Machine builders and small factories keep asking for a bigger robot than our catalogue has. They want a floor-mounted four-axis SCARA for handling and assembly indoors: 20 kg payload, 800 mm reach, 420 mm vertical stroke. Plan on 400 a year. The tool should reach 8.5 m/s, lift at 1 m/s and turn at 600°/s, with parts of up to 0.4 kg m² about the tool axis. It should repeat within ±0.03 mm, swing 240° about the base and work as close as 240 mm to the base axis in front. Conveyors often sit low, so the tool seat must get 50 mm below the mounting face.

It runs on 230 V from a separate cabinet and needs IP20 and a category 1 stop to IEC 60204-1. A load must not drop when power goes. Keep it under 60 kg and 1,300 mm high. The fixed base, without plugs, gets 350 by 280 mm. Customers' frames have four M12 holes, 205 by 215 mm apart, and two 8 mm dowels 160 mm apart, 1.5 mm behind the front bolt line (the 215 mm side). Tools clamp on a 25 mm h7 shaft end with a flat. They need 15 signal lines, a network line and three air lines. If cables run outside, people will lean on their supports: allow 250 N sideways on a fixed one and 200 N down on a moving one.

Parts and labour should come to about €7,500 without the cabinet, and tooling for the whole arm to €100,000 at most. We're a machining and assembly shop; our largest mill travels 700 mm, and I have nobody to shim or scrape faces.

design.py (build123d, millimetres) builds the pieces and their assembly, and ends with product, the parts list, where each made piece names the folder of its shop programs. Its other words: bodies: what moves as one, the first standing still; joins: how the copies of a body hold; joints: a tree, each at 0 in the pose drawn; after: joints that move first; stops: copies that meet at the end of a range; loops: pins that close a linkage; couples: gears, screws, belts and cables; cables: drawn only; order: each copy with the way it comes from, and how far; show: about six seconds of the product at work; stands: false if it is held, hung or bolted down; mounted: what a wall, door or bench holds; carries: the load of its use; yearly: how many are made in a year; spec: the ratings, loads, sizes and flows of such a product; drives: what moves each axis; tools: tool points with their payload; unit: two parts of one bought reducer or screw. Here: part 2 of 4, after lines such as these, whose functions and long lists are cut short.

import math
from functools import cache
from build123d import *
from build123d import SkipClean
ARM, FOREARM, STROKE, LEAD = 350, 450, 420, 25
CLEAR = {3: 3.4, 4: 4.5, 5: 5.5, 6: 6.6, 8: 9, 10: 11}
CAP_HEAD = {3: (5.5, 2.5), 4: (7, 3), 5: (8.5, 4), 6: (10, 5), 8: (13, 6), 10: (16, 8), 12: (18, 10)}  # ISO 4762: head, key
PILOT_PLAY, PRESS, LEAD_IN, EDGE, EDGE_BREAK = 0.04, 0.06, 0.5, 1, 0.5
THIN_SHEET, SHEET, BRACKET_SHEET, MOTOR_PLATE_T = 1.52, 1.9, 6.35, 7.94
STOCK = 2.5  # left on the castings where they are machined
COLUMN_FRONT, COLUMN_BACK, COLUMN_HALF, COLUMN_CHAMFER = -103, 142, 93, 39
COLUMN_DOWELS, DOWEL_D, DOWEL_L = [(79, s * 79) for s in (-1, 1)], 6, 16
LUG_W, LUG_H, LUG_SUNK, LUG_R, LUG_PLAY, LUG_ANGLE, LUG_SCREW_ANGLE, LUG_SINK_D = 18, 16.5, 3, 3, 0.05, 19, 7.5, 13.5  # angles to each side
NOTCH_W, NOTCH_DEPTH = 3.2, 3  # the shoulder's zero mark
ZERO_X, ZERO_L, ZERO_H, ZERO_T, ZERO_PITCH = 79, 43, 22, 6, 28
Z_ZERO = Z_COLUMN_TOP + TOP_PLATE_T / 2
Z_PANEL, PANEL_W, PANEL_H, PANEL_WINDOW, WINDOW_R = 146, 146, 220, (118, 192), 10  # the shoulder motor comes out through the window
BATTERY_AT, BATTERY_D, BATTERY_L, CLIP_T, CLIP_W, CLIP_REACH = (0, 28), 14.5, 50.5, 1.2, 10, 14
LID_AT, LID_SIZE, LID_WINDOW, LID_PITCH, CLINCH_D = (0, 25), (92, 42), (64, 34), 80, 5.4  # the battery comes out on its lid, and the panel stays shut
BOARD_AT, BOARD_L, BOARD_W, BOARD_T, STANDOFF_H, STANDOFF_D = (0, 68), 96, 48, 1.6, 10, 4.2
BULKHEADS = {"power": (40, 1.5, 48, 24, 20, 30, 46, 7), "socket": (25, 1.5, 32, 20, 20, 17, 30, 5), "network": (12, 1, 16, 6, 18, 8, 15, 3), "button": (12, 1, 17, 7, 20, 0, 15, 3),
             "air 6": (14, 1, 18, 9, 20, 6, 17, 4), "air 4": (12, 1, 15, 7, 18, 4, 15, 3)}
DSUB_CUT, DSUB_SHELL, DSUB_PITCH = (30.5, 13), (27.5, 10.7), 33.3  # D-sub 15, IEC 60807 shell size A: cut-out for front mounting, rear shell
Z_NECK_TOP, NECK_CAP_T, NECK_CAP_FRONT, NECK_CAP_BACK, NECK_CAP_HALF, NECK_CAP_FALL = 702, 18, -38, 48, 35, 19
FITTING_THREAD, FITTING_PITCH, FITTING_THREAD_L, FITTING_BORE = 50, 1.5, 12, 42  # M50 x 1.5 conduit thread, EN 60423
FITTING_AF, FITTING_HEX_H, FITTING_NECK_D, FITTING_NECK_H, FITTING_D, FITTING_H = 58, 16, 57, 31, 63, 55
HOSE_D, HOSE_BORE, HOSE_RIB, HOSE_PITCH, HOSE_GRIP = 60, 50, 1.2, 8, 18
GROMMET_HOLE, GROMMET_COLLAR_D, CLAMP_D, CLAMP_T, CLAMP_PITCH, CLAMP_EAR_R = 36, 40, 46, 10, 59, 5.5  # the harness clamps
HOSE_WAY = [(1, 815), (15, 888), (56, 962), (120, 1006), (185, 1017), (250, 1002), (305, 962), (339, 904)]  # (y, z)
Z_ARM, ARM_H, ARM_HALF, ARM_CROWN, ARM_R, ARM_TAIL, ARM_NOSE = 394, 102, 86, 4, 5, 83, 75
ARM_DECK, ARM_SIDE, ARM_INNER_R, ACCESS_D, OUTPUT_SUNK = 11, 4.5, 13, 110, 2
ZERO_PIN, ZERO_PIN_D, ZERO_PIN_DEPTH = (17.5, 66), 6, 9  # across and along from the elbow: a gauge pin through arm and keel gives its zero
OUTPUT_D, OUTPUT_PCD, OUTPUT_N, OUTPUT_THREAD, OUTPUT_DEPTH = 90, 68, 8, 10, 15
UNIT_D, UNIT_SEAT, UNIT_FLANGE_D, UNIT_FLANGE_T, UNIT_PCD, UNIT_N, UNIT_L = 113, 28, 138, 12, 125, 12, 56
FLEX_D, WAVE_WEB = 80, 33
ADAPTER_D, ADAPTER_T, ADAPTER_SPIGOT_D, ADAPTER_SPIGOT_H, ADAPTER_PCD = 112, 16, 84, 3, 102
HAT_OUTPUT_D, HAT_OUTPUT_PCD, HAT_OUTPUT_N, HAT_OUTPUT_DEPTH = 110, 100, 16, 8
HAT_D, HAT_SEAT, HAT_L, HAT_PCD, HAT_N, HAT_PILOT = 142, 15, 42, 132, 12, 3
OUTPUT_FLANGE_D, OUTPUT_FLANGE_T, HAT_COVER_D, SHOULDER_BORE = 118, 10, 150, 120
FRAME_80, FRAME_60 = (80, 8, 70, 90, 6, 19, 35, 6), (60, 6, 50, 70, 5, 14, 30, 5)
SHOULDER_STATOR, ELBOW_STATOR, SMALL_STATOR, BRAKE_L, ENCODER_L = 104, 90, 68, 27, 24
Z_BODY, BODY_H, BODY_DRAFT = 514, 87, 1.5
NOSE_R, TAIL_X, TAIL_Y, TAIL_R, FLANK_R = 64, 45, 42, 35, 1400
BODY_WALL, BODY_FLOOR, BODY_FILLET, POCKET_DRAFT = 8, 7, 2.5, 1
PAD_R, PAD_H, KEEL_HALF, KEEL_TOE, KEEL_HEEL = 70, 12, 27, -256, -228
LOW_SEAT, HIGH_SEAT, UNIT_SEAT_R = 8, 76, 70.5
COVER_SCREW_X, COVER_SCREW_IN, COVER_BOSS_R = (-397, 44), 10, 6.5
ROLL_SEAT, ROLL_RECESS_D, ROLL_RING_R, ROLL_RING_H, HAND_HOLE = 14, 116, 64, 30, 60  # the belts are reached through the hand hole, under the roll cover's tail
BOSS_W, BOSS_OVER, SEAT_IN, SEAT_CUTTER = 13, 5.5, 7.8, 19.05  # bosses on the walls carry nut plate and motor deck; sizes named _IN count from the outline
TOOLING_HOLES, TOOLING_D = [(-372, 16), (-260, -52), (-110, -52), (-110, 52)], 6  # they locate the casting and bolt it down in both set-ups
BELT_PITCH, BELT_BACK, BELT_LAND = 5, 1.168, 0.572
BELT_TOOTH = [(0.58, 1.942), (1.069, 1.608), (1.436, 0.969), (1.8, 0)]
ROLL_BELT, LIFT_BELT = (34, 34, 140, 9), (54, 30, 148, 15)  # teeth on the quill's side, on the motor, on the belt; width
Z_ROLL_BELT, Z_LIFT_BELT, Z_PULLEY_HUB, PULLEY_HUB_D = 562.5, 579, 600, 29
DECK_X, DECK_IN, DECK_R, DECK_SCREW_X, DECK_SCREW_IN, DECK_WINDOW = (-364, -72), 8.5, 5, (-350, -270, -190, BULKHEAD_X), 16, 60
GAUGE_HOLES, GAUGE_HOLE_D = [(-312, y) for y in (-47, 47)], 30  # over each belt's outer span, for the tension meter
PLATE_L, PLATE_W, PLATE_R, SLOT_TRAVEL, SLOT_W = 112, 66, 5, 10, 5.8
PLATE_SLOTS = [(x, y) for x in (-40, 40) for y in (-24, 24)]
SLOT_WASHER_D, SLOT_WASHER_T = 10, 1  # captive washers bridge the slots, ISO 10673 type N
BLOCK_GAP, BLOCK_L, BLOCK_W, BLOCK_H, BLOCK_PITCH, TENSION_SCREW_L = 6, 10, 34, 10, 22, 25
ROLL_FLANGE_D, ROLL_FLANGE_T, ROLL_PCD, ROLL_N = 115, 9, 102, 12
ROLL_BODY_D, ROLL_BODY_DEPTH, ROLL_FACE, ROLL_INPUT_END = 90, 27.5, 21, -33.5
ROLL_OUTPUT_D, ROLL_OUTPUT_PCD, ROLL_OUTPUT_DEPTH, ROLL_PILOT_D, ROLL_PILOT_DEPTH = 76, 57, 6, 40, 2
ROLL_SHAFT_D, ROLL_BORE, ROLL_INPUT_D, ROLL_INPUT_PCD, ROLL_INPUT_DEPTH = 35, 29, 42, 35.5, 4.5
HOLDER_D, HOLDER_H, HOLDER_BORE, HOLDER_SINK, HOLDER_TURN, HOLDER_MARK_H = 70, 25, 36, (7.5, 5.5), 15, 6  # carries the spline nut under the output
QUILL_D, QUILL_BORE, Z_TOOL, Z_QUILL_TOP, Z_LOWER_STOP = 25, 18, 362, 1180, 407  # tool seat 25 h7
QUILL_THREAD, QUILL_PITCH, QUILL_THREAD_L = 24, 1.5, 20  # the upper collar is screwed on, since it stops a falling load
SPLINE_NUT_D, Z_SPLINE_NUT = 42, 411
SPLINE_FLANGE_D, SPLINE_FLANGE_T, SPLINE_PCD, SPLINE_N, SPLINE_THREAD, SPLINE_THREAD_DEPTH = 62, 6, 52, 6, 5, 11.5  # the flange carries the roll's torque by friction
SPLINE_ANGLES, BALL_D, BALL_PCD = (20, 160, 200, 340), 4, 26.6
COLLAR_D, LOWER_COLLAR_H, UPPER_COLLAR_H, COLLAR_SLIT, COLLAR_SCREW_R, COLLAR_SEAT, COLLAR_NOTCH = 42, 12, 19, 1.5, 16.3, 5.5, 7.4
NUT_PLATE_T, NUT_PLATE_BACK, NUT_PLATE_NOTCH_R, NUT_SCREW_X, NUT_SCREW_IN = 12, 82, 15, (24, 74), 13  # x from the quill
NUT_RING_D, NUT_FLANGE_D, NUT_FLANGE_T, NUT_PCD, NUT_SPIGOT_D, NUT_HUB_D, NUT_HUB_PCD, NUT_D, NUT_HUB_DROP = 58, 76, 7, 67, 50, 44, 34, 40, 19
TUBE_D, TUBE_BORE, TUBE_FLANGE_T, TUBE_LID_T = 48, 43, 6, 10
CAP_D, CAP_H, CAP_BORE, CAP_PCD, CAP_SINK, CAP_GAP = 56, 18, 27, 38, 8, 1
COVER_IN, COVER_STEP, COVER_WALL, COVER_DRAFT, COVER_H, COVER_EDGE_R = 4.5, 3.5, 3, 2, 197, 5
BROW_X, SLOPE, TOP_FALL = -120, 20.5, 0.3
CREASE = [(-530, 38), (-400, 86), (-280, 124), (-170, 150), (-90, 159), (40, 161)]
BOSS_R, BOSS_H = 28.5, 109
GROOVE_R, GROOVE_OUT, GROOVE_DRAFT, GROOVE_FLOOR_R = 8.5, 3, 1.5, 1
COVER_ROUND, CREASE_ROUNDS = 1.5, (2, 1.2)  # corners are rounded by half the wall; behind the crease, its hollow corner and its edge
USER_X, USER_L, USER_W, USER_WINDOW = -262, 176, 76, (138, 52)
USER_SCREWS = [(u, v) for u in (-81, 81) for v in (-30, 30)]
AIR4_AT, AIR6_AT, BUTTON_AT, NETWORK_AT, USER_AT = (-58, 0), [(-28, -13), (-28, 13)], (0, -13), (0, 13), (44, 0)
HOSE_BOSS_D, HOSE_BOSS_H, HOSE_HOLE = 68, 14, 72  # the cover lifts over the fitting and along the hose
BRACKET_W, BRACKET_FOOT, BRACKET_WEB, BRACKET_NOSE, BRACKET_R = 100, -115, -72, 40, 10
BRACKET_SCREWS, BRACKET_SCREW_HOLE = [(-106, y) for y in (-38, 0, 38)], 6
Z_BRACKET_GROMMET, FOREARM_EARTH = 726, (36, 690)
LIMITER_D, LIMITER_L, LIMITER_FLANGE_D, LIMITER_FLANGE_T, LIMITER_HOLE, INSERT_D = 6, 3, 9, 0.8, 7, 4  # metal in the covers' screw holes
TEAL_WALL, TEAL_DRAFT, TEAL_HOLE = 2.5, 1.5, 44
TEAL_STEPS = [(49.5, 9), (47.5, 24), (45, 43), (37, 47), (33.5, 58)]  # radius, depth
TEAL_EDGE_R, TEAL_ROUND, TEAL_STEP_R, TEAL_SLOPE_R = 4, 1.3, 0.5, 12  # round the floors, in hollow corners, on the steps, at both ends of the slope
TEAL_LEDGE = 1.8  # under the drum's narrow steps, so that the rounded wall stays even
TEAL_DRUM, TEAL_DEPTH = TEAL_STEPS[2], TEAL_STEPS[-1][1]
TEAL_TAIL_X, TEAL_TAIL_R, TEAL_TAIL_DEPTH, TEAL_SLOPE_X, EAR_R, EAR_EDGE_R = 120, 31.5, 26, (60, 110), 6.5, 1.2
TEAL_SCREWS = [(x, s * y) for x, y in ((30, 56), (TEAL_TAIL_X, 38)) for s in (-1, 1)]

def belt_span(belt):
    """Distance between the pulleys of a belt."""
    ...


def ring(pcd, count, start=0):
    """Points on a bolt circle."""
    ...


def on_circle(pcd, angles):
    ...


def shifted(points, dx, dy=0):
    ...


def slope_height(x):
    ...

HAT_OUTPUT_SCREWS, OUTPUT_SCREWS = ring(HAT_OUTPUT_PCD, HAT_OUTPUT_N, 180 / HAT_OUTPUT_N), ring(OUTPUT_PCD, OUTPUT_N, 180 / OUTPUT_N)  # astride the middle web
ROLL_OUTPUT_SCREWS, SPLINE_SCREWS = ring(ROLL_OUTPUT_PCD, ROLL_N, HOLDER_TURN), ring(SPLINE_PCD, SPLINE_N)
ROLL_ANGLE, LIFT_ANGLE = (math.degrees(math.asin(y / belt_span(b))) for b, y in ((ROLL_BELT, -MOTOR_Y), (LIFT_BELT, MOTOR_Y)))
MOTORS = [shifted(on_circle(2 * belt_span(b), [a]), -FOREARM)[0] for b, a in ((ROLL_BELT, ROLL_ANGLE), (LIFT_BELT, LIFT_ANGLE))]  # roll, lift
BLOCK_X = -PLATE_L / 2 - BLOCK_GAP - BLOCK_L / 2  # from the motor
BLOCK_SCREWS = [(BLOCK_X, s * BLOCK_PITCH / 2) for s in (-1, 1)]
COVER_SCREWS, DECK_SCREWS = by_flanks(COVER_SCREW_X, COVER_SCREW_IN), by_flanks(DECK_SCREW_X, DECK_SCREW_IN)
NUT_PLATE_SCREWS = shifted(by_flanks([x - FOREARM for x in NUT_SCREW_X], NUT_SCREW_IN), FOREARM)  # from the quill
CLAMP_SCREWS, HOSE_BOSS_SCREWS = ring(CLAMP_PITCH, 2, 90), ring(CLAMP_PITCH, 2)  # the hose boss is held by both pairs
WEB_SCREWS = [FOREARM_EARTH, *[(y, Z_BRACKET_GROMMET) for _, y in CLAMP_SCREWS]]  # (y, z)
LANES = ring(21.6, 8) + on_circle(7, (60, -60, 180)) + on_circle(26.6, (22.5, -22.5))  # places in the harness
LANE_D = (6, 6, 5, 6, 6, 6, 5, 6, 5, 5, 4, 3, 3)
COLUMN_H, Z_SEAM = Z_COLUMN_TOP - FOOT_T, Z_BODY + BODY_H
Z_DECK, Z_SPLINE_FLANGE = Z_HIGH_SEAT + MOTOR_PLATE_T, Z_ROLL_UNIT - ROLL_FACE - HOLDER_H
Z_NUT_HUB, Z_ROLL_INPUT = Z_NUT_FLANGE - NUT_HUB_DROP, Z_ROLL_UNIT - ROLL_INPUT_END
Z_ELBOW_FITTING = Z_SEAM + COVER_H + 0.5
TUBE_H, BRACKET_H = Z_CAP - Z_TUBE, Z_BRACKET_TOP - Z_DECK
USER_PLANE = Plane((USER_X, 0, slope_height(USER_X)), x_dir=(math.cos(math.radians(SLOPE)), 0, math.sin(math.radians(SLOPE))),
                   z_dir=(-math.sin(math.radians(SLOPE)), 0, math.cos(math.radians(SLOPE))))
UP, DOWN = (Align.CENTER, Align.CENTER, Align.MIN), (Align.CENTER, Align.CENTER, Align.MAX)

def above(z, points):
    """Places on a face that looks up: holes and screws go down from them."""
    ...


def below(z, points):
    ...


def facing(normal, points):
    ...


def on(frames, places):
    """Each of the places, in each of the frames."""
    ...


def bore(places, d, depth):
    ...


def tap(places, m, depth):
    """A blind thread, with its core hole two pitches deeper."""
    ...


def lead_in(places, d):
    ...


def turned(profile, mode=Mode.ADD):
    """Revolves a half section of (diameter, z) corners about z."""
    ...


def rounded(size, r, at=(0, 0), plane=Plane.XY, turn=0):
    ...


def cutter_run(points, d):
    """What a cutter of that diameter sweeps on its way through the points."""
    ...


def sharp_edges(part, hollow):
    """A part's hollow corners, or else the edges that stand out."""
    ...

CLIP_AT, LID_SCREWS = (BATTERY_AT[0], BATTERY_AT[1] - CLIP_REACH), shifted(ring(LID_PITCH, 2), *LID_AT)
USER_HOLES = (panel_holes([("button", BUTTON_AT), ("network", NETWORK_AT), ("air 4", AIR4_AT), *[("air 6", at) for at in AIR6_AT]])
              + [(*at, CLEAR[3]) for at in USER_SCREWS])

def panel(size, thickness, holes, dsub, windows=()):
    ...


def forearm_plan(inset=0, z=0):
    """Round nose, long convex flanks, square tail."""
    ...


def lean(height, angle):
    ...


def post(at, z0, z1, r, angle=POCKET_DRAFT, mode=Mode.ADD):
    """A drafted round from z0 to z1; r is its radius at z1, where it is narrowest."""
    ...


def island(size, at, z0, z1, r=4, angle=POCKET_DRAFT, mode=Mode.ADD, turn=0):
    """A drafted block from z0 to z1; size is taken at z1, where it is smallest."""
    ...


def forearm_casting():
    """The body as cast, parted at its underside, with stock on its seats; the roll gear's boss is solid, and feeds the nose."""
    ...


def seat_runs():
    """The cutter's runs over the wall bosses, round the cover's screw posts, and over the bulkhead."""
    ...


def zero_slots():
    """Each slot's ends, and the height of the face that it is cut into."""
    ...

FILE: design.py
def make_forearm_body():
    quill = (-FOREARM, 0)
    with BuildPart() as body:
        add(forearm_casting())
        # from above: rim, seats of nut plate and motor deck, elbow seat
        with Locations((-220, 0, BODY_H)):
            Box(700, 300, 2 * STOCK, align=UP, mode=Mode.SUBTRACT)
        for run in seat_runs():
            extrude(Pos(0, 0, HIGH_SEAT) * cutter_run(run, SEAT_CUTTER), 2 * STOCK, mode=Mode.SUBTRACT)
        bore(below(LOW_SEAT, [(0, 0)]), 2 * UNIT_SEAT_R, 2 * STOCK)
        tap(above(HIGH_SEAT, DECK_SCREWS + shifted(NUT_PLATE_SCREWS, *quill)), 5, 13.5)
        tap(above(BODY_H, COVER_SCREWS), 4, 9)
        bore(below(0, TOOLING_HOLES), TOOLING_D, BODY_FLOOR)
        # from below: the seats of both gears, and their zero marks
        bore(above(-PAD_H, [(0, 0)]), 2 * PAD_R + 4, 2 * STOCK)
        bore(below(-PAD_H, [(0, 0)]), UNIT_D, PAD_H + LOW_SEAT)
        lead_in(above(LOW_SEAT, [(0, 0)]), UNIT_D)
        bore(below(-PAD_H, ring(UNIT_PCD, UNIT_N)), 6, PAD_H + LOW_SEAT)
        bore(below(0, [quill]), ROLL_RECESS_D, ROLL_SEAT)
        bore(below(0, [quill]), ROLL_BODY_D, ROLL_RING_H)
        lead_in(below(ROLL_SEAT, [quill]), ROLL_BODY_D)
        tap(below(ROLL_SEAT, shifted(ring(ROLL_PCD, ROLL_N), *quill)), 4, 12.2)
        tap(below(0, shifted(TEAL_SCREWS, *quill)), 4, BODY_FLOOR + 1.5)
        pin = below(-PAD_H, [(-ZERO_PIN[1], ZERO_PIN[0])])
        bore(pin, ZERO_PIN_D, ZERO_PIN_DEPTH)
        bore(pin, ZERO_PIN_D - 0.2, ZERO_PIN_DEPTH + 2)
        lead_in(pin, ZERO_PIN_D)
        for ends, z in zero_slots():
            extrude(Pos(0, 0, z) * cutter_run(ends, NOTCH_W), NOTCH_DEPTH, mode=Mode.SUBTRACT)
    return body.part


def cover_tier(inset, height):
    with BuildPart() as tier:
        loft([forearm_plan(inset), forearm_plan(inset + lean(height, COVER_DRAFT), height)], ruled=True)
    return tier.part


def by_groove(edge):
    return any(math.dist(tuple(edge @ 0.5)[:2], at) < 2 * COVER_SCREW_IN for at in COVER_SCREWS)


@cache
def cover_solid(wall=0):
    """The cover's outside, or with a wall the room in it: a lower tier up to the crease, and a set-in upper tier under the slope."""
    top, front, back, drop = COVER_H - wall, CREASE[0][0], TAIL_X + TAIL_R, wall / math.cos(math.radians(SLOPE))
    brow = BROW_X + (drop - wall) / math.tan(math.radians(SLOPE))
    with BuildSketch(Plane.XZ) as roof:
        Polygon((front, -1), (back, -1), (back, top - lean(back - brow, TOP_FALL)), (brow, top), (front, slope_height(front) - drop), align=None)
        fillet(roof.vertices().sort_by_distance((brow, top, 0))[0], 60 - wall)
    with BuildSketch(Plane.XZ) as crease:
        with BuildLine():
            line = Spline(*[(x, z - wall) for x, z in CREASE])
            Polyline(line @ 1, (CREASE[-1][0] + 3, top - 3), (back, top - 3), (back, -1), (front, -1), line @ 0)
        make_face()
    with BuildPart() as upper:
        add(cover_tier(COVER_IN + COVER_STEP + wall, COVER_H + 5))
        extrude(roof.sketch, 100, both=True, mode=Mode.INTERSECT)
        sides = upper.faces().filter_by(lambda f: abs(f.normal_at().Z) < 0.2)
        tops = upper.faces().filter_by(lambda f: f.normal_at().Z > 0.5)
        fillet([e for e in tops.edges() if e in sides.edges()], COVER_EDGE_R - wall)
    with BuildPart() as cover:
        add(cover_tier(COVER_IN + wall, COVER_H + 5))
        extrude(crease.sketch, 100, both=True, mode=Mode.INTERSECT)
        add(upper.part)
        for x, y in COVER_SCREWS:  # grooves down to the screws
            for z, out in ((COVER_WALL - wall * 1.5, GROOVE_OUT), (COVER_H + 5, GROOVE_OUT - 1)):
                with BuildSketch(Plane.XY.offset(z)):
                    with Locations((x, y + math.copysign(out, y))):
                        Circle(GROOVE_R + wall + lean(z, GROOVE_DRAFT))
            loft(ruled=True, mode=Mode.SUBTRACT)
        for hollow, r in zip((False, True), CREASE_ROUNDS if wall else (COVER_ROUND, COVER_ROUND)):
            fillet(sharp_edges(cover.part, hollow).filter_by(lambda e: (e @ 0.5).Z > 2 * COVER_WALL and not by_groove(e)), r)
        if wall:
            fillet(sharp_edges(cover.part, False).filter_by(lambda e: (e @ 0.5).Z > 0), COVER_ROUND)
        else:
            fillet(sharp_edges(cover.part, True), GROOVE_FLOOR_R)
        post((-FOREARM, 0), 40, BOSS_H, BOSS_R - wall, 1.5)  # the quill's boss, open at its top
        fillet(sharp_edges(cover.part, True), COVER_ROUND + wall)
    return cover.part


def cover_openings():
    """What the mould's core forms through the wall."""
    slant = math.cos(math.radians(SLOPE))
    with BuildPart() as openings:
        post((0, 0), COVER_H - 10, COVER_H + 1, HOSE_HOLE / 2, 3)
        island((USER_WINDOW[0] * slant, USER_WINDOW[1]), (USER_X, 0), 100, 180, r=6)
        for at in COVER_SCREWS:
            post(at, -1, COVER_WALL + 1, LIMITER_HOLE / 2, 2)
    return openings.part


def make_forearm_cover():
    with BuildPart() as cover:
        add(cover_solid())
        add(cover_solid(COVER_WALL), mode=Mode.SUBTRACT)
        add(cover_openings(), mode=Mode.SUBTRACT)
        bore([USER_PLANE.location * p for p in above(1, USER_SCREWS)], INSERT_D, COVER_WALL + 2)
    return cover.part


@cache
def roll_cover_solid(wall=0):
    """The roll cover's outside, or with a wall the room in it."""
    span, deep = TEAL_TAIL_X, TEAL_DRUM[1] - wall - 0.5
    with BuildSketch(Plane.XZ) as side:
        Polygon((-50, 1), (-50, -deep), (TEAL_SLOPE_X[0], -deep), (TEAL_SLOPE_X[1], wall - TEAL_TAIL_DEPTH), (200, wall - TEAL_TAIL_DEPTH), (200, 1), align=None)
        fillet(side.vertices().filter_by_position(Axis.X, *TEAL_SLOPE_X), TEAL_SLOPE_R)
    with BuildPart() as tail:
        r = TEAL_TAIL_R - wall - lean(deep, TEAL_DRAFT)
        island((span + 2 * r - 1, 2 * r), (span / 2, 0), 0, -deep - 1, r=r - 0.5, angle=TEAL_DRAFT)
        extrude(side.sketch, 50, both=True, mode=Mode.INTERSECT)
        fillet(sharp_edges(tail.part, False).filter_by(lambda e: (e @ 0.5).Z < -1), TEAL_EDGE_R - wall)
    with BuildPart() as cover:
        for r, depth in TEAL_STEPS:
            ledge = min(wall, TEAL_LEDGE) if depth < TEAL_DRUM[1] else wall
            post((0, 0), 0, ledge - depth, r - wall + 0.5 - lean(depth, TEAL_DRAFT), TEAL_DRAFT)
        floors = [wall - TEAL_DRUM[1], wall - TEAL_DEPTH]
        fillet(sharp_edges(cover.part, False).filter_by(lambda e: any(abs((e @ 0.5).Z - z) < 0.01 for z in floors)), TEAL_EDGE_R - wall)
        for hollow, r in zip((False, True), (TEAL_ROUND, TEAL_STEP_R) if wall else (TEAL_STEP_R, TEAL_ROUND)):
            fillet(sharp_edges(cover.part, hollow).filter_by(lambda e: (e @ 0.5).Z < -1), r)
        add(tail.part)
        if not wall:
            fillet(sharp_edges(cover.part, True), TEAL_ROUND)
            with BuildPart() as ears:
                for x, y in TEAL_SCREWS[1::2]:
                    island((2 * EAR_R, 2 * (y + EAR_R)), (x, 0), 0, -LIMITER_L, r=EAR_R - 0.5, angle=3)
                fillet(ears.edges().group_by(Axis.Z)[0], EAR_EDGE_R)
            fillet(sharp_edges(cover.part, True), TEAL_ROUND)
    return cover.part


def roll_cover_openings():
    with BuildPart() as openings:
        post((0, 0), 6 - TEAL_DEPTH, -1 - TEAL_DEPTH, TEAL_HOLE / 2, 3)
        for at in TEAL_SCREWS:
            post(at, 1, -LIMITER_L - 1, LIMITER_HOLE / 2 - 0.3, 2)
    return openings.part


def make_roll_cover():
    with BuildPart() as cover:
        add(roll_cover_solid())
        add(roll_cover_solid(TEAL_WALL), mode=Mode.SUBTRACT)
        add(roll_cover_openings(), mode=Mode.SUBTRACT)
    return cover.part


def make_user_panel():
    return panel((USER_L, USER_W), THIN_SHEET, USER_HOLES, USER_AT)


def make_hose_bracket():
    """Z-shaped; x from the elbow, z from its foot."""
    t, web = BRACKET_SHEET, BRACKET_WEB
    with BuildPart() as bracket:
        with BuildSketch(Plane.XZ) as side:
            Polygon((BRACKET_FOOT, 0), (web, 0), (web, BRACKET_H - t), (BRACKET_NOSE, BRACKET_H - t), (BRACKET_NOSE, BRACKET_H), (web - t, BRACKET_H), (web - t, t), (BRACKET_FOOT, t), align=None)
            for corner, r in (((web, 0), BRACKET_R + t), ((web - t, t), BRACKET_R), ((web, BRACKET_H - t), BRACKET_R), ((web - t, BRACKET_H), BRACKET_R + t)):
                fillet(side.vertices().sort_by_distance((*corner, 0))[0], r)
        extrude(amount=BRACKET_W / 2, both=True)
        bore(above(t, BRACKET_SCREWS), BRACKET_SCREW_HOLE, t)
        bore(above(BRACKET_H, [(0, 0)]) + facing((1, 0, 0), [(web, 0, Z_BRACKET_GROMMET - Z_DECK)]), GROMMET_HOLE, t)
        bore(above(BRACKET_H, CLAMP_SCREWS + HOSE_BOSS_SCREWS) + facing((1, 0, 0), [(web, y, z - Z_DECK) for y, z in WEB_SCREWS]), CLEAR[4], t)
    return bracket.part


def make_hose_boss():
    c = LEAD_IN
    with BuildPart() as boss:
        turned([(FITTING_THREAD, 0), (HOSE_BOSS_D, 0), (HOSE_BOSS_D, HOSE_BOSS_H - c), (HOSE_BOSS_D - 2 * c, HOSE_BOSS_H), (FITTING_THREAD, HOSE_BOSS_H)])
        tap(below(0, CLAMP_SCREWS + HOSE_BOSS_SCREWS), 4, 10)
    return boss.part


def plate_outline(front, back):
    """What fits between the forearm's walls, from x to x."""
    with BuildSketch() as outline:
        add(forearm_plan(DECK_IN))
        with Locations(((front + back) / 2, 0)):
            Rectangle(back - front, 4 * NOSE_R, mode=Mode.INTERSECT)
        fillet(outline.vertices().filter_by(lambda v: min(abs(v.X - front), abs(v.X - back)) < 0.01), DECK_R)
    return outline.sketch


def at_motors(points):
    return [p for motor in MOTORS for p in shifted(points, *motor)]


def make_motor_deck():
    """Carries both small motors and the hose bracket, and closes the body against twisting."""
    with BuildPart() as deck:
        with BuildSketch():
            add(plate_outline(*DECK_X))
            with Locations(*MOTORS):
                SlotCenterToCenter(SLOT_TRAVEL, DECK_WINDOW, mode=Mode.SUBTRACT)
            with Locations(*GAUGE_HOLES):
                Circle(GAUGE_HOLE_D / 2, mode=Mode.SUBTRACT)
        extrude(amount=MOTOR_PLATE_T)
        bore(above(MOTOR_PLATE_T, DECK_SCREWS), CLEAR[5], MOTOR_PLATE_T)
        bore(above(MOTOR_PLATE_T, at_motors(PLATE_SLOTS) + BRACKET_SCREWS), 5, MOTOR_PLATE_T)
        bore(above(MOTOR_PLATE_T, at_motors(BLOCK_SCREWS)), 4, MOTOR_PLATE_T)
    return deck.part


def make_motor_plate():
    with BuildPart() as plate:
        with BuildSketch():
            RectangleRounded(PLATE_L, PLATE_W, PLATE_R)
            Circle(FRAME_60[2] / 2 + 0.15, mode=Mode.SUBTRACT)
            with Locations(*PLATE_SLOTS):
                SlotCenterToCenter(SLOT_TRAVEL, SLOT_W, mode=Mode.SUBTRACT)
        extrude(amount=MOTOR_PLATE_T)
        bore(above(MOTOR_PLATE_T, ring(FRAME_60[3], 4, 45)), 5, MOTOR_PLATE_T)
    return plate.part


def make_tension_block():
    """Its screw pushes the motor plate away from the quill."""
    with BuildPart() as block:
        Box(BLOCK_L, BLOCK_W, BLOCK_H, align=UP)
        bore(above(BLOCK_H, shifted(BLOCK_SCREWS, -BLOCK_X)), CLEAR[4], BLOCK_H)
        bore(facing((1, 0, 0), [(BLOCK_L / 2, 0, BLOCK_H / 2)]), 4, BLOCK_L)
    return block.part


def holder_mark():
    """The ends of the roll's zero slot: a flat gauge lies in it and in the slot of the forearm's underside."""
    return [(HOLDER_D / 2 - NOTCH_DEPTH / 2, 0), (HOLDER_D / 2 + NOTCH_W, 0)]


def make_spline_nut_holder():
    """z = 0 lies on the spline nut's flange."""
    pilot, tip, c = ROLL_PILOT_D - PILOT_PLAY, HOLDER_H + ROLL_PILOT_DEPTH - 0.2, LEAD_IN
    with BuildPart() as holder:
        turned([(HOLDER_BORE, c), (HOLDER_BORE + 2 * c, 0), (HOLDER_D - 2 * c, 0), (HOLDER_D, c), (HOLDER_D, HOLDER_H - c), (HOLDER_D - 2 * c, HOLDER_H), (pilot, HOLDER_H),
                (pilot, tip - 0.3), (pilot - 0.6, tip), (HOLDER_BORE, tip)])
        bore(below(0, ROLL_OUTPUT_SCREWS), CLEAR[4], HOLDER_H)
        bore(below(0, ROLL_OUTPUT_SCREWS), *HOLDER_SINK)
        tap(below(0, SPLINE_SCREWS), SPLINE_THREAD, SPLINE_THREAD_DEPTH)
        extrude(cutter_run(holder_mark(), NOTCH_W), HOLDER_MARK_H, mode=Mode.SUBTRACT)
    return holder.part


def nut_plate_outline():
    with BuildSketch() as outline:
        add(Pos(FOREARM, 0) * plate_outline(-FOREARM - NOSE_R, NUT_PLATE_BACK - FOREARM))
        with Locations(*[(x + FOREARM, y + math.copysign(GROOVE_OUT, y)) for x, y in COVER_SCREWS[:2]]):  # round the cover's screws
            Circle(NUT_PLATE_NOTCH_R, mode=Mode.SUBTRACT)
    return outline.sketch


def make_nut_plate():
    """No dowels: it floats in its screw holes until the quill has been stroked, which lines the two nuts up."""
    with BuildPart() as plate:
        extrude(nut_plate_outline(), NUT_PLATE_T)
        bore(above(NUT_PLATE_T, [(0, 0)]), NUT_RING_D, NUT_PLATE_T)
        lead_in(above(NUT_PLATE_T, [(0, 0)]), NUT_RING_D)
        bore(above(NUT_PLATE_T, ring(NUT_PCD, 6)), 4, NUT_PLATE_T)
        bore(above(NUT_PLATE_T, NUT_PLATE_SCREWS), CLEAR[5], NUT_PLATE_T)
    return plate.part


def make_stop_tube():
    """Stands over the screw nut and carries the cap that the upper collar meets."""
    c = LEAD_IN
    with BuildPart() as tube:
        turned([(NUT_SPIGOT_D + 2 * c, 0), (NUT_FLANGE_D, 0), (NUT_FLANGE_D, TUBE_FLANGE_T), (TUBE_D, TUBE_FLANGE_T), (TUBE_D, TUBE_H - c), (TUBE_D - 2 * c, TUBE_H), (CAP_BORE, TUBE_H),
                (CAP_BORE, TUBE_H - TUBE_LID_T), (TUBE_BORE, TUBE_H - TUBE_LID_T), (TUBE_BORE, 2.5), (NUT_SPIGOT_D, 2.5), (NUT_SPIGOT_D, c)])
        bore(above(TUBE_FLANGE_T, ring(NUT_PCD, 6)), CLEAR[4], TUBE_FLANGE_T)
        bore(above(TUBE_H, ring(CAP_PCD, 3)), 3, TUBE_LID_T)
    return tube.part


def make_stop_cap():
    with BuildPart() as cap:
        turned([(CAP_BORE, 0), (CAP_D, 0), (CAP_D, CAP_H - EDGE), (CAP_D - 2 * EDGE, CAP_H), (CAP_BORE, CAP_H)])
        bore(above(CAP_H, ring(CAP_PCD, 3)), CLEAR[3], CAP_H)
        bore(above(CAP_H, ring(CAP_PCD, 3)), 6.2, CAP_SINK)
    return cap.part


def collar(height, d):
    """Slit on +x; its screw comes from -y."""
    c = LEAD_IN
    with BuildPart() as clamp:
        turned([(d + 2 * c, 0), (COLLAR_D - 2 * c, 0), (COLLAR_D, c), (COLLAR_D, height - c), (COLLAR_D - 2 * c, height), (d + 2 * c, height), (d, height - c), (d, c)])
        with Locations((COLLAR_SCREW_R, 0, 0)):
            Box(COLLAR_D - QUILL_D, COLLAR_SLIT, height, align=UP, mode=Mode.SUBTRACT)
        mouth = facing((0, -1, 0), [(COLLAR_SCREW_R, -COLLAR_D / 2, height / 2)])
        bore(mouth, 4, COLLAR_D)
        bore(mouth, CLEAR[4], COLLAR_D / 2)
        with BuildSketch(Plane.XZ.offset(COLLAR_SEAT)):  # seat of the screw's head, open to the rim
            with Locations((COLLAR_SCREW_R + COLLAR_NOTCH / 2, height / 2)):
                SlotCenterToCenter(COLLAR_NOTCH, COLLAR_NOTCH)
        extrude(amount=COLLAR_D / 2, mode=Mode.SUBTRACT)
    return clamp.part


def make_lower_collar():
    return collar(LOWER_COLLAR_H, QUILL_D)


def make_upper_collar():
    """A slit nut, locked flush with the quill's end. The lift's zero is gauged between it and the stop cap."""
    return collar(UPPER_COLLAR_H, QUILL_THREAD)


# ================================================================ standard parts
def hexagon(af, z, height, mode=Mode.ADD):
    with BuildSketch(Plane.XY.offset(z)) as flats:
        RegularPolygon(af / 2, 6, major_radius=False)
    extrude(flats.sketch, height, mode=mode)


def tube(outer, inner, z0, z1):
    with BuildPart() as part:
        turned([(inner, z0), (outer, z0), (outer, z1), (inner, z1)])
    return part.part


@cache
def cap_screw(m, length):
    """ISO 4762."""
    head, key = CAP_HEAD[m]
    with BuildPart() as screw:
        turned([(0, -length), (m, -length), (m, 0), (head, 0), (head, 0.9 * m), (head - 0.2 * m, m), (0, m)])
        hexagon(key, 0.45 * m, m, Mode.SUBTRACT)
    return screw.part


@cache
def washer_screw(m, length):
    """ISO 10644: a cap screw with a captive washer, which bears on z = 0."""
    with BuildPart() as screw:
        Cylinder(SLOT_WASHER_D / 2, SLOT_WASHER_T, align=UP)
        with Locations((0, 0, SLOT_WASHER_T)):
            add(cap_screw(m, length))
    return screw.part


@cache
def button_screw(m, length):
    """ISO 7380."""
    with BuildPart() as screw:
        turned([(0, -length), (m, -length), (m, 0), (1.9 * m, 0), (1.9 * m, 0.12 * m), (1.5 * m, 0.4 * m), (m, 0.55 * m), (0, 0.55 * m)])
        hexagon({3: 2, 4: 2.5}[m], 0.2 * m, m, Mode.SUBTRACT)
    return screw.part


@cache
def set_screw(m, length):
    """ISO 4026."""
    with BuildPart() as screw:
        Cylinder(m / 2, length, align=DOWN)
        hexagon(m / 2, -m / 2, m, Mode.SUBTRACT)
    return screw.part


@cache
def nut(thread, af, height):
    with BuildPart() as part:
        hexagon(af, 0, height)
        bore(above(height, [(0, 0)]), thread, height)
    return part.part


def panel_nut(kind):
    return nut(BULKHEADS[kind][0], *BULKHEADS[kind][6:])


@cache
def dowel(d):
    """ISO 2338."""
    with BuildPart() as pin:
        turned([(0, 0), (d - 1, 0), (d, 1), (d, DOWEL_L - 1), (d - 1, DOWEL_L), (0, DOWEL_L)])
    return pin.part


@cache
def bulkhead(kind):
    """A round panel socket, button or air fitting; the panel's face is z = 0."""
    thread, _, head, height, length, mouth = BULKHEADS[kind][:6]
    with BuildPart() as fitting:
        turned([(0, -length), (thread, -length), (thread, 0), (head - 3, 0), (head - 3, height - 0.5), (head - 4, height), (0, height)])
        hexagon(head - 2, 0, min(3.5, height / 2))
        if mouth:
            bore(above(height, [(0, 0)]), mouth, height + length if kind.startswith("air") else height - 2)
    return fitting.part


@cache
def make_user_socket():
    with BuildPart() as socket:
        extrude(rounded((39.2, 12.5), 1.5), 1)
        extrude(rounded((24.7, 7.9), 2.5), 7)
        extrude(rounded(DSUB_SHELL, 2.5), -10)
        bore(above(1, ring(DSUB_PITCH, 2)), 3.1, 1)
        bore(above(7, [(2.74 * k, 1.42) for k in [i - 3.5 for i in range(8)]] + [(2.74 * k, -1.42) for k in range(-3, 4)]), 1.1, 4)
    return socket.part


def make_battery():
    with BuildPart() as cell:
        Cylinder(BATTERY_D / 2, BATTERY_L, rotation=(0, 90, 0))
    return cell.part


def make_battery_clip():
    """P-clip; its tab lies on z = 0 with the screw at the origin."""
    r = BATTERY_D / 2
    with BuildPart() as clip:
        with BuildSketch(Plane.YZ):
            with Locations((CLIP_REACH, r + CLIP_T)):
                Circle(r + CLIP_T)
            with Locations((-5, 0)):
                Rectangle(CLIP_REACH + 5, 2 * CLIP_T, align=Align.MIN)
            with Locations((CLIP_REACH, r + CLIP_T)):
                Circle(r, mode=Mode.SUBTRACT)
        extrude(amount=CLIP_W / 2, both=True)
        bore(above(2 * CLIP_T, [(0, 0)]), CLEAR[4], 2 * CLIP_T)
    return clip.part


@cache
def make_clinch_nut():
    with BuildPart() as clinch:
        turned([(4, -0.9), (CLINCH_D, -0.9), (CLINCH_D, 0), (7.9, 0), (7.9, 2), (4, 2)])
    return clinch.part


@cache
def o_ring(seal):
    with BuildPart() as ring_seal:
        Torus((seal[0] + seal[1]) / 2, seal[1] / 2)
    return ring_seal.part


@cache
def flanged_bush(bore_d, d, length, flange_d, flange_t):
    """Its flange stands on z = 0."""
    with BuildPart() as bush:
        turned([(bore_d, -length), (d, -length), (d, 0), (flange_d, 0), (flange_d, flange_t), (bore_d, flange_t)])
    return bush.part


@cache
def make_grommet():
    """A hole for each cable. It lines the wall's hole, and its collar is caught in the clamp, which squeezes it on the cables."""
    d, low, high = GROMMET_HOLE, 0.3 * CLAMP_T, 0.7 * CLAMP_T
    with BuildPart() as grommet:
        turned([(0, -BRACKET_SHEET), (d, -BRACKET_SHEET), (d, low), (GROMMET_COLLAR_D, low), (GROMMET_COLLAR_D, high), (d, high), (d, CLAMP_T), (0, CLAMP_T)])
        for lane, size in zip(LANES, LANE_D):
            bore(above(CLAMP_T, [lane]), size, BRACKET_SHEET + CLAMP_T)
    return grommet.part


@cache
def make_harness_clamp():
    with BuildPart() as clamp:
        with BuildSketch():
            Circle(CLAMP_D / 2)
            SlotCenterToCenter(CLAMP_PITCH, 2 * CLAMP_EAR_R, rotation=90)
        extrude(amount=CLAMP_T)
        bore(above(CLAMP_T, [(0, 0)]), GROMMET_HOLE, CLAMP_T)
        bore(above(0.7 * CLAMP_T, [(0, 0)]), GROMMET_COLLAR_D, 0.4 * CLAMP_T)
        bore(above(CLAMP_T, CLAMP_SCREWS), CLEAR[4], CLAMP_T)
    return clamp.part


@cache
def make_jack_post():
    """Holds a D-sub socket and takes the plug's 4-40 screw."""
    with BuildPart() as jack:
        hexagon(5, 0, 5)
        Cylinder(1.5, 8, align=DOWN)
        bore(above(5, [(0, 0)]), 2.85, 4)
    return jack.part


# ---------------------------------------------------------------- servo motors; flange face at z = 0, shaft down
def motor_section(frame):
    with BuildSketch() as section:
        Rectangle(frame[0], frame[0])
        Rectangle(frame[0] - 2, frame[0] - 2, rotation=45, mode=Mode.INTERSECT)
    return section.sketch


def power_plug(frame, length):
    """Where the power cable leaves the motor, upward."""
    return frame[0] / 2 + 6, -frame[0] / 10 - 6, length


def encoder_plug(frame, z):
    return frame[0] / 2 + 2, frame[0] / 10 + 5, z + ENCODER_L - 6


@cache
def motor_stator(frame, length):
    size, flange, pilot, pcd, screw, shaft = frame[:6]
    with BuildPart() as stator:
        extrude(rounded((size, size), size / 10), flange)
        extrude(motor_section(frame), length)
        Cylinder((pilot - PILOT_PLAY) / 2, 3, align=DOWN)
        bore(above(flange, ring(pcd, 4, 45)), CLEAR[screw], flange)
        with Locations(power_plug(frame, length)):
            Box(14, 14, 22, align=DOWN)
        bore(above(length, [(0, 0)]), shaft + 0.1, length + 3)
        bore(above(length - 12, [(0, 0)]), 0.56 * size + 1, length - 28)
    return stator.part


@cache
def motor_rotor(frame, length, tail):
    """The shaft with its key on +x; tail is how far it runs on through brake and encoder."""
    size, _, _, _, _, shaft, reach, key = frame
    with BuildPart() as rotor:
        turned([(0, -reach), (shaft - 1, -reach), (shaft, 0.5 - reach), (shaft, 16.3), (0.56 * size, 16.3), (0.56 * size, length - 12.3),
                (shaft, length - 12.3), (shaft, length + tail), (0, length + tail)])
        with Locations((shaft / 2 - 0.1 * key, 0, 2 - reach)):
            Box(key, key, reach - 10, align=UP)
        if frame == FRAME_80:
            bore(below(-reach, [(0, 0)]), 6, 16)
    return rotor.part


@cache
def motor_encoder(frame):
    with BuildPart() as encoder:
        turned([(frame[5] + 0.1, 0), (frame[0] - 5, 0), (frame[0] - 6, ENCODER_L - 3), (frame[0] - 12, ENCODER_L), (0, ENCODER_L), (0, 13), (frame[5] + 0.1, 13)])
        with Locations(encoder_plug(frame, 0)):
            Box(16, 12, 14, align=DOWN)
    return encoder.part


@cache
def make_motor_brake():
    with BuildPart() as brake:
        extrude(motor_section(FRAME_60), BRAKE_L)
        bore(above(BRAKE_L, [(0, 0)]), FRAME_60[5] + 0.1, BRAKE_L)
    return brake.part


def keyed_bore(frame, z0, z1):
    shaft, key = frame[5], frame[7]
    bore(above(z1, [(0, 0)]), shaft, z1 - z0)
    with Locations((shaft / 2 - 0.1 * key + 0.1, 0, z0)):
        Box(key, key, z1 - z0, align=UP, mode=Mode.SUBTRACT)

# ---------------------------------------------------------------- strain wave units
def make_reducer_housing():
    """Circular spline and outer ring of the crossed roller bearing."""
    body, flange = UNIT_D - PILOT_PLAY, UNIT_SEAT + UNIT_FLANGE_T
    with BuildPart() as housing:
        turned([(OUTPUT_D + 0.1, 3.5), (body - 1, 3.5), (body, 4), (body, UNIT_SEAT), (UNIT_FLANGE_D, UNIT_SEAT), (UNIT_FLANGE_D, flange), (ADAPTER_D, flange), (ADAPTER_D, UNIT_L),
                (ADAPTER_SPIGOT_D, UNIT_L), (ADAPTER_SPIGOT_D, UNIT_L - 3.5), (FLEX_D + 0.4, UNIT_L - 3.5), (FLEX_D + 0.4, 24.1), (OUTPUT_D + 0.1, 24.1),
                (OUTPUT_D + 0.1, 20.1), (OUTPUT_D + 12.2, 14), (OUTPUT_D + 0.1, 7.9)])
        bore(above(flange, ring(UNIT_PCD, UNIT_N)), CLEAR[6], UNIT_FLANGE_T)
        bore(above(UNIT_L, ring(ADAPTER_PCD, 4)), 5, 12)
    return housing.part


def make_reducer_output():
    """Inner ring of the crossed roller bearing, with the flexspline cup."""
    d = OUTPUT_D - PILOT_PLAY
    with BuildPart() as output:
        turned([(0, 0), (d - 1, 0), (d, 0.5), (d, 8), (d + 12, 14), (d, 20), (d, 24), (FLEX_D, 24), (FLEX_D, UNIT_L - 4), (FLEX_D - 1.4, UNIT_L - 4), (FLEX_D - 1.4, 24), (0, 24)])
        bore(below(0, OUTPUT_SCREWS), OUTPUT_THREAD, OUTPUT_DEPTH)
    return output.part


def wave_hub():
    """Takes the motor's keyed shaft, and the screw in its end."""
    turned([(CLEAR[6], WAVE_WEB), (34, WAVE_WEB), (34, 64), (CLEAR[6], 64)])
    keyed_bore(FRAME_80, UNIT_L + ADAPTER_T - FRAME_80[6], 64)


def make_wave_generator():
    with BuildPart() as wave:
        add(tube(FLEX_D - 1.6, 34, 39, 52))
        wave_hub()
    return wave.part


def make_hat_housing():
    """Outer ring of the crossed roller bearing, with the flexspline and its brim."""
    d, inner, brim = HAT_D - PILOT_PLAY, HAT_OUTPUT_D + 0.1, HAT_L - 3
    with BuildPart() as housing:
        turned([(inner, HAT_SEAT), (d - 1, HAT_SEAT), (d, HAT_SEAT + 0.5), (d, HAT_L - 0.5), (d - 1, HAT_L), (inner, HAT_L), (inner, brim + 0.7), (FLEX_D - 1.4, brim + 0.7), (FLEX_D - 1.4, 2),
                (FLEX_D, 2), (FLEX_D, brim), (inner, brim), (inner, 34.1), (inner + 12.1, 28), (inner, 21.9)])
        bore(above(HAT_L, ring(HAT_PCD, HAT_N)), CLEAR[5], HAT_L - HAT_SEAT)
    return housing.part


def make_hat_output():
    """Circular spline and inner ring of the crossed roller bearing."""
    d = HAT_OUTPUT_D - PILOT_PLAY
    with BuildPart() as output:
        turned([(FLEX_D + 0.4, 0), (d - 1, 0), (d, 0.5), (d, 22), (d + 12, 28), (d, 34), (d, HAT_L - 4), (FLEX_D + 6, HAT_L - 4), (FLEX_D + 6, HAT_SEAT), (FLEX_D + 0.4, HAT_SEAT)])
        bore(below(0, HAT_OUTPUT_SCREWS), CLEAR[5], HAT_SEAT)
        bore(below(HAT_SEAT, HAT_OUTPUT_SCREWS), 5, HAT_OUTPUT_DEPTH)
    return output.part


def make_hat_wave_generator():
    """Its hub points out through the brim."""
    with BuildPart() as wave:
        turned([(14, 3), (FLEX_D - 1.6, 3), (FLEX_D - 1.6, 16), (34, 16), (34, WAVE_WEB), (14, WAVE_WEB)])
        wave_hub()
    return wave.part


def make_roll_reducer_housing():
    d, top, c = ROLL_BODY_D - PILOT_PLAY, ROLL_FACE - 1, 0.8
    with BuildPart() as housing:
        turned([(ROLL_SHAFT_D + 0.9, -ROLL_BODY_DEPTH), (d - 2 * c, -ROLL_BODY_DEPTH), (d, c - ROLL_BODY_DEPTH), (d, 0), (ROLL_FLANGE_D, 0), (ROLL_FLANGE_D, ROLL_FLANGE_T), (d, ROLL_FLANGE_T),
                (d, top - c), (d - 2 * c, top), (ROLL_OUTPUT_D + 0.9, top), (ROLL_OUTPUT_D + 0.9, 2), (ROLL_SHAFT_D + 0.9, 2)])
        bore(above(ROLL_FLANGE_T, ring(ROLL_PCD, ROLL_N)), CLEAR[4], ROLL_FLANGE_T)
    return housing.part


def make_roll_reducer_output():
    with BuildPart() as output:
        turned([(ROLL_SHAFT_D + 0.9, 2.3), (ROLL_OUTPUT_D, 2.3), (ROLL_OUTPUT_D, ROLL_FACE - 0.5), (ROLL_OUTPUT_D - 1, ROLL_FACE), (ROLL_SHAFT_D + 0.9, ROLL_FACE)])
        bore(above(ROLL_FACE, [(0, 0)]), ROLL_PILOT_D, ROLL_PILOT_DEPTH)
        bore(above(ROLL_FACE, ROLL_OUTPUT_SCREWS), 4, ROLL_OUTPUT_DEPTH)
    return output.part


def make_roll_reducer_input():
    """The hollow shaft with the wave generator; it runs in the unit's two bearings and lip seals."""
    step, tip = -ROLL_BODY_DEPTH - 0.4, ROLL_FACE + 1
    with BuildPart() as shaft:
        turned([(ROLL_BORE, ROLL_INPUT_END), (ROLL_INPUT_D, ROLL_INPUT_END), (ROLL_INPUT_D, step), (ROLL_SHAFT_D, step), (ROLL_SHAFT_D, tip - 0.5), (ROLL_SHAFT_D - 1, tip), (ROLL_BORE, tip)])
        bore(below(ROLL_INPUT_END, ring(ROLL_INPUT_PCD, 6)), 3, ROLL_INPUT_DEPTH)
    return shaft.part


# ---------------------------------------------------------------- belts and pulleys; z = 0 is the middle of the belt
def belt_geometry(belt):
    r1, r2 = (n * BELT_PITCH / (2 * math.pi) for n in belt[:2])
    span = belt_span(belt)
    a = math.asin((r1 - r2) / span)
    return r1, r2, span, a, span * math.cos(a)


def belt_point(belt, s, h):
    """The point s along the loop, clockwise from the top of the first pulley, and h outside the pitch line."""
    r1, r2, span, a, run = belt_geometry(belt)
    wrap = r2 * (math.pi - 2 * a)
    if s < run:
        return (r1 + h) * math.sin(a) + s * math.cos(a), (r1 + h) * math.cos(a) - s * math.sin(a)
    if s < run + wrap:
        t = math.pi / 2 - a - (s - run) / r2
        return span + (r2 + h) * math.cos(t), (r2 + h) * math.sin(t)
    if s < 2 * run + wrap:
        s -= run + wrap
        return span + (r2 + h) * math.sin(a) - s * math.cos(a), -(r2 + h) * math.cos(a) - s * math.sin(a)
    t = a - math.pi / 2 - (s - 2 * run - wrap) / r1
    return (r1 + h) * math.cos(t), (r1 + h) * math.sin(t)


TOOTH = [(-u, h) for u, h in BELT_TOOTH[::-1]] + BELT_TOOTH


def timing_belt(belt):
    r1, r2, span, a, _ = belt_geometry(belt)
    r1, r2 = r1 + BELT_BACK, r2 + BELT_BACK
    top1, top2 = (r1 * math.sin(a), r1 * math.cos(a)), (span + r2 * math.sin(a), r2 * math.cos(a))
    with BuildPart() as loop:
        with BuildSketch():
            with BuildLine():
                Line(top1, top2)
                ThreePointArc(top2, (span + r2, 0), (top2[0], -top2[1]))
                Line((top2[0], -top2[1]), (top1[0], -top1[1]))
                ThreePointArc((top1[0], -top1[1]), (-r1, 0), top1)
            make_face()
            Polygon(*[belt_point(belt, (k + 0.5) * BELT_PITCH + u, -BELT_LAND - h) for k in range(belt[2]) for u, h in TOOTH][::-1], align=None, mode=Mode.SUBTRACT)
        extrude(amount=belt[3] / 2, both=True)
    return loop.part


def pulley_teeth(belt, which, z0, z1):
    """The toothed drum of a belt's first (0) or second (1) pulley, in mesh with it."""
    r1, r2, _, a, run = belt_geometry(belt)
    r = (r1, r2)[which]
    phase = math.pi / 2 - a + (BELT_PITCH / 2 / r1, -((BELT_PITCH / 2 - run) % BELT_PITCH) / r2)[which]
    corners = [(r - BELT_LAND - h, phase + (k * BELT_PITCH + u) / r) for k in range(belt[which]) for u, h in TOOTH]
    with BuildSketch(Plane.XY.offset(z0)) as drum:
        Polygon(*[(d * math.cos(t), d * math.sin(t)) for d, t in corners], align=None)
    extrude(drum.sketch, z1 - z0)
    return 2 * r


def flanged_drum(belt, which):
    """The shafts are upright, so each pulley has both flanges; gives its half height."""
    half = belt[3] / 2 + 0.5
    d = pulley_teeth(belt, which, -half, half)
    with Locations((0, 0, -half - 1), (0, 0, half)):
        Cylinder(d / 2 + 2, 1, align=UP)
    return half + 1


def pulley_set_screw(z_belt):
    return facing((1, 0, 0), [(PULLEY_HUB_D / 2, 0, Z_PULLEY_HUB - z_belt - 8)])


def motor_pulley(belt, z_belt):
    with BuildPart() as pulley:
        half = flanged_drum(belt, 1)
        Cylinder(PULLEY_HUB_D / 2, Z_PULLEY_HUB - z_belt, align=UP)
        keyed_bore(FRAME_60, -half, Z_PULLEY_HUB - z_belt)
        bore(pulley_set_screw(z_belt), 4, 6)
    return pulley.part


def make_roll_pulley():
    with BuildPart() as pulley:
        half = flanged_drum(ROLL_BELT, 0)
        bore(below(-half, [(0, 0)]), ROLL_INPUT_D + PILOT_PLAY, half + Z_ROLL_INPUT - Z_ROLL_BELT)
        bore(above(half, [(0, 0)]), CAP_BORE, 2 * half)
        bore(above(half, ring(ROLL_INPUT_PCD, 6)), CLEAR[3], 2 * half)
        bore(above(half, ring(ROLL_INPUT_PCD, 6)), 6, 3)
    return pulley.part


def make_nut_pulley():
    face = Z_NUT_HUB - Z_LIFT_BELT
    with BuildPart() as pulley:
        half = flanged_drum(LIFT_BELT, 0)
        bore(above(half, [(0, 0)]), NUT_HUB_D + PILOT_PLAY, half - face)
        bore(above(face, [(0, 0)]), CAP_BORE, 2 * half)
        bore(above(face, ring(NUT_HUB_PCD, 6)), CLEAR[4], 2 * half)
        bore(below(-half, [(0, 0)]), 70, half + face - 6)
    return pulley.part


# ---------------------------------------------------------------- ball screw spline
def make_quill():
    """Hollow shaft with a two-start helix crossed by four spline grooves; z from the tool seat's end."""
    r, half_lead, length = QUILL_D / 2, LEAD / 2, Z_QUILL_TOP - Z_TOOL
    count = math.ceil((Z_QUILL_TOP - QUILL_THREAD_L - Z_LOWER_STOP) / half_lead)
    start = length - QUILL_THREAD_L - count * half_lead
    with BuildSketch(Plane.XY.offset(-half_lead / 2)) as groove:
        with Locations((r + 0.9, 0)):
            Rectangle(4, 14)
    helix = Solid.extrude_linear_with_rotation(groove.sketch.face(), (0, 0, 0), (0, 0, LEAD), 360)
    with BuildPart() as pitch:
        turned([(QUILL_BORE, 0), (QUILL_D, 0), (QUILL_D, half_lead), (QUILL_BORE, half_lead)])
        add([helix, helix.rotate(Axis.Z, 180)], mode=Mode.SUBTRACT)
        bore(above(half_lead, on_circle(BALL_PCD, SPLINE_ANGLES)), BALL_D, half_lead)
    with BuildPart() as seat:
        turned([(QUILL_BORE, 0), (QUILL_D - 2, 0), (QUILL_D, 1), (QUILL_D, start), (QUILL_BORE, start)])
        bore(above(start, on_circle(BALL_PCD, SPLINE_ANGLES)), BALL_D, start)  # the grooves run out, so that the spline nut slides on from this end
        with Locations((0, r, 16)):  # flat for the tool's set screw
            Box(12, 2, 16, mode=Mode.SUBTRACT)
    with BuildPart() as tip:
        turned([(QUILL_BORE, length - QUILL_THREAD_L), (QUILL_THREAD, length - QUILL_THREAD_L), (QUILL_THREAD, length - 1), (QUILL_THREAD - 2, length), (QUILL_BORE, length)])
    steps = [pitch.solid().moved(Pos(0, 0, start + k * half_lead) * Rot(0, 0, 180 * k)) for k in range(count)]
    with SkipClean():
        return seat.solid().fuse(*steps, tip.solid(), glue=True, tol=0.002)


def make_spline_nut():
    length, pilot = Z_SPLINE_FLANGE - Z_SPLINE_NUT, HOLDER_BORE - PILOT_PLAY
    with BuildPart() as spline:
        turned([(QUILL_D + 0.1, -length), (SPLINE_NUT_D - 2, -length), (SPLINE_NUT_D, 1 - length), (SPLINE_NUT_D, -SPLINE_FLANGE_T), (SPLINE_FLANGE_D, -SPLINE_FLANGE_T), (SPLINE_FLANGE_D, 0),
                (pilot, 0), (pilot, 4.5), (pilot - 1, 5), (QUILL_D + 0.1, 5)])
        with Locations(*above(0, on_circle(BALL_PCD, SPLINE_ANGLES))):
            Cylinder(BALL_D / 2 - 0.03, length - 3, align=DOWN)
        bore(above(0, SPLINE_SCREWS), CLEAR[SPLINE_THREAD], SPLINE_FLANGE_T)
    return spline.part


def make_screw_nut_ring():
    """Outer ring of the nut's own bearing; z = 0 is the seat of its flange."""
    body, spigot, inner = NUT_RING_D - PILOT_PLAY, NUT_SPIGOT_D - PILOT_PLAY, NUT_HUB_D + 0.1
    with BuildPart() as outer:
        turned([(inner, -13), (body - 1, -13), (body, -12.5), (body, 0), (NUT_FLANGE_D, 0), (NUT_FLANGE_D, NUT_FLANGE_T), (spigot, NUT_FLANGE_T), (spigot, NUT_FLANGE_T + 2), (inner, NUT_FLANGE_T + 2),
                (inner, 4.1), (inner + 6, 4.1), (inner + 6, -9.1), (inner, -9.1)])
        bore(above(NUT_FLANGE_T, ring(NUT_PCD, 6)), CLEAR[4], NUT_FLANGE_T)
    return outer.part


def make_screw_nut():
    face = -NUT_HUB_DROP
    with BuildPart() as inner:
        turned([(QUILL_D + 0.1, face), (NUT_HUB_D, face), (NUT_HUB_D, -9), (NUT_HUB_D + 6, -9), (NUT_HUB_D + 6, 4), (NUT_HUB_D, 4), (NUT_HUB_D, NUT_FLANGE_T),
                (NUT_D, NUT_FLANGE_T), (NUT_D, face + 70), (QUILL_D + 0.1, face + 70)])
        bore(below(face, ring(NUT_HUB_PCD, 6)), 4, 8)
    return inner.part


# ---------------------------------------------------------------- hose and its swivelling fittings
@cache
def make_hose_fitting():
    with BuildPart() as fitting:
        turned([(FITTING_BORE + 4, -FITTING_THREAD_L), (FITTING_THREAD, -FITTING_THREAD_L), (FITTING_THREAD, 0), (FITTING_NECK_D, 0), (FITTING_NECK_D, FITTING_NECK_H - 1), (48, FITTING_NECK_H - 1),
                (48, 33.1), (52, 33.1), (52, 36), (FITTING_BORE + 4, 36), (FITTING_BORE, 32), (FITTING_BORE, 4 - FITTING_THREAD_L)])  # both mouths are flared for the harness
        hexagon(FITTING_AF, 0, FITTING_HEX_H)
        bore(above(FITTING_HEX_H, [(0, 0)]), FITTING_BORE, FITTING_HEX_H)
    return fitting.part


@cache
def make_hose_swivel():
    floor, low, groove = FITTING_H - HOSE_GRIP, FITTING_NECK_H - 0.9, FITTING_H - 7
    with BuildPart() as swivel:
        turned([(48.1, low), (FITTING_NECK_D - 3, low), (FITTING_NECK_D - 3, low + 2), (FITTING_D - 2, low + 2), (FITTING_D, low + 3), (FITTING_D, groove - 1), (FITTING_D - 1.2, groove),
                (FITTING_D, groove + 1), (FITTING_D, FITTING_H), (HOSE_D, FITTING_H), (HOSE_D, floor), (FITTING_BORE + 6, floor), (FITTING_BORE + 6, 36.1), (52.1, 36.1), (52.1, 33), (48.1, 33)])
    return swivel.part


@cache
def hose_line():
    ends = [(0, 0, Z_NECK_TOP + FITTING_H), (0, ARM, Z_ELBOW_FITTING + FITTING_H)]
    return Edge.make_spline([Vector(ends[0]), *[Vector(0, y, z) for y, z in HOSE_WAY], Vector(ends[1])], [Vector(0, 0, 1), Vector(0, 0, -1)])


def make_hose():
    """Corrugated conduit, in its arch between the two axes."""
    line = hose_line()
    ribs = round(line.length / HOSE_PITCH)

    def hoop(u, d, sunk=0):
        return Wire.make_circle(d / 2, Plane(line.position_at(u) - Vector(0, 0, sunk), x_dir=(1, 0, 0), z_dir=line.tangent_at(u)))

    rib = [(0.25, HOSE_D), (0.5, HOSE_D - 2 * HOSE_RIB), (0.75, HOSE_D)]
    outside = [hoop(0, HOSE_D, HOSE_GRIP), hoop(0, HOSE_D), *[hoop((k + u) / ribs, d) for k in range(ribs) for u, d in rib], hoop(1, HOSE_D), hoop(1, HOSE_D, HOSE_GRIP)]
    inside = [hoop(0, HOSE_BORE, HOSE_GRIP + 1), *[hoop(k / 40, HOSE_BORE) for k in range(41)], hoop(1, HOSE_BORE, HOSE_GRIP + 1)]
    with BuildPart() as hose:
        add(Solid.make_loft(outside, ruled=True))
        add(Solid.make_loft(inside, ruled=True), mode=Mode.SUBTRACT)
    return hose.part


# ================================================================ places
FLIP = Rot(180, 0, 0)
AT_ARM, AT_BODY, AT_COVER, AT_QUILL = Pos(0, 0, Z_ARM), Pos(0, ARM, Z_BODY), Pos(0, ARM, Z_SEAM), Pos(-FOREARM, ARM, 0)
AT_PANEL = Plane((COLUMN_BACK, 0, Z_PANEL), x_dir=(0, 1, 0), z_dir=(1, 0, 0)).location
AT_USER = AT_COVER * USER_PLANE.location
AT_BOARD = AT_PANEL * Pos(*BOARD_AT, SHEET - STANDOFF_H) * Rot(0, 180, 0)
AT_LID = AT_PANEL * Pos(0, 0, SHEET)
AT_CLIP = AT_LID * Pos(*CLIP_AT, 0) * Rot(0, 180, 0)
AT_BATTERY = AT_CLIP * Pos(0, CLIP_REACH, BATTERY_D / 2 + CLIP_T)
AT_ZERO = Plane((ZERO_X, -COLUMN_HALF, Z_ZERO), x_dir=(1, 0, 0), z_dir=(0, -1, 0)).location
AT_ENDS = [Plane((0, y, z), x_dir=(1, 0, 0), z_dir=(0, way, 0)).location for y, z, way in ((-ARM_TAIL, Z_ARM, -1), (ARM + ARM_NOSE, Z_ARM + ARM_H, 1))]
AT_HATCHES = [Pos(0, 0, Z_ARM + ARM_H), Pos(0, ARM, Z_ARM) * FLIP]
AT_SHOULDER, AT_ELBOW = AT_UNITS = [Pos(0, 0, Z_ARM + OUTPUT_SUNK - OUTPUT_FLANGE_T) * FLIP, Pos(0, ARM, Z_ARM + ARM_H - OUTPUT_SUNK)]
AT_SHOULDER_MOTOR, AT_ELBOW_MOTOR = AT_BIG_MOTORS = [at * Pos(0, 0, UNIT_L + ADAPTER_T) for at in AT_UNITS]
AT_LUG, AT_DECK = Pos(0, 0, Z_ARM + LUG_SUNK - LUG_H), AT_BODY * Pos(0, 0, HIGH_SEAT)
AT_PLATES = on(AT_DECK, above(MOTOR_PLATE_T, MOTORS))
AT_ROLL_MOTOR, AT_LIFT_MOTOR = AT_SMALL_MOTORS = on(AT_PLATES, [Pos(0, 0, MOTOR_PLATE_T)])
ROLL_TURN, LIFT_TURN = Rot(0, 0, ROLL_ANGLE), Rot(0, 0, LIFT_ANGLE)
AT_ROLL_BELT, AT_LIFT_BELT = AT_QUILL * Pos(0, 0, Z_ROLL_BELT) * ROLL_TURN, AT_QUILL * Pos(0, 0, Z_LIFT_BELT) * LIFT_TURN
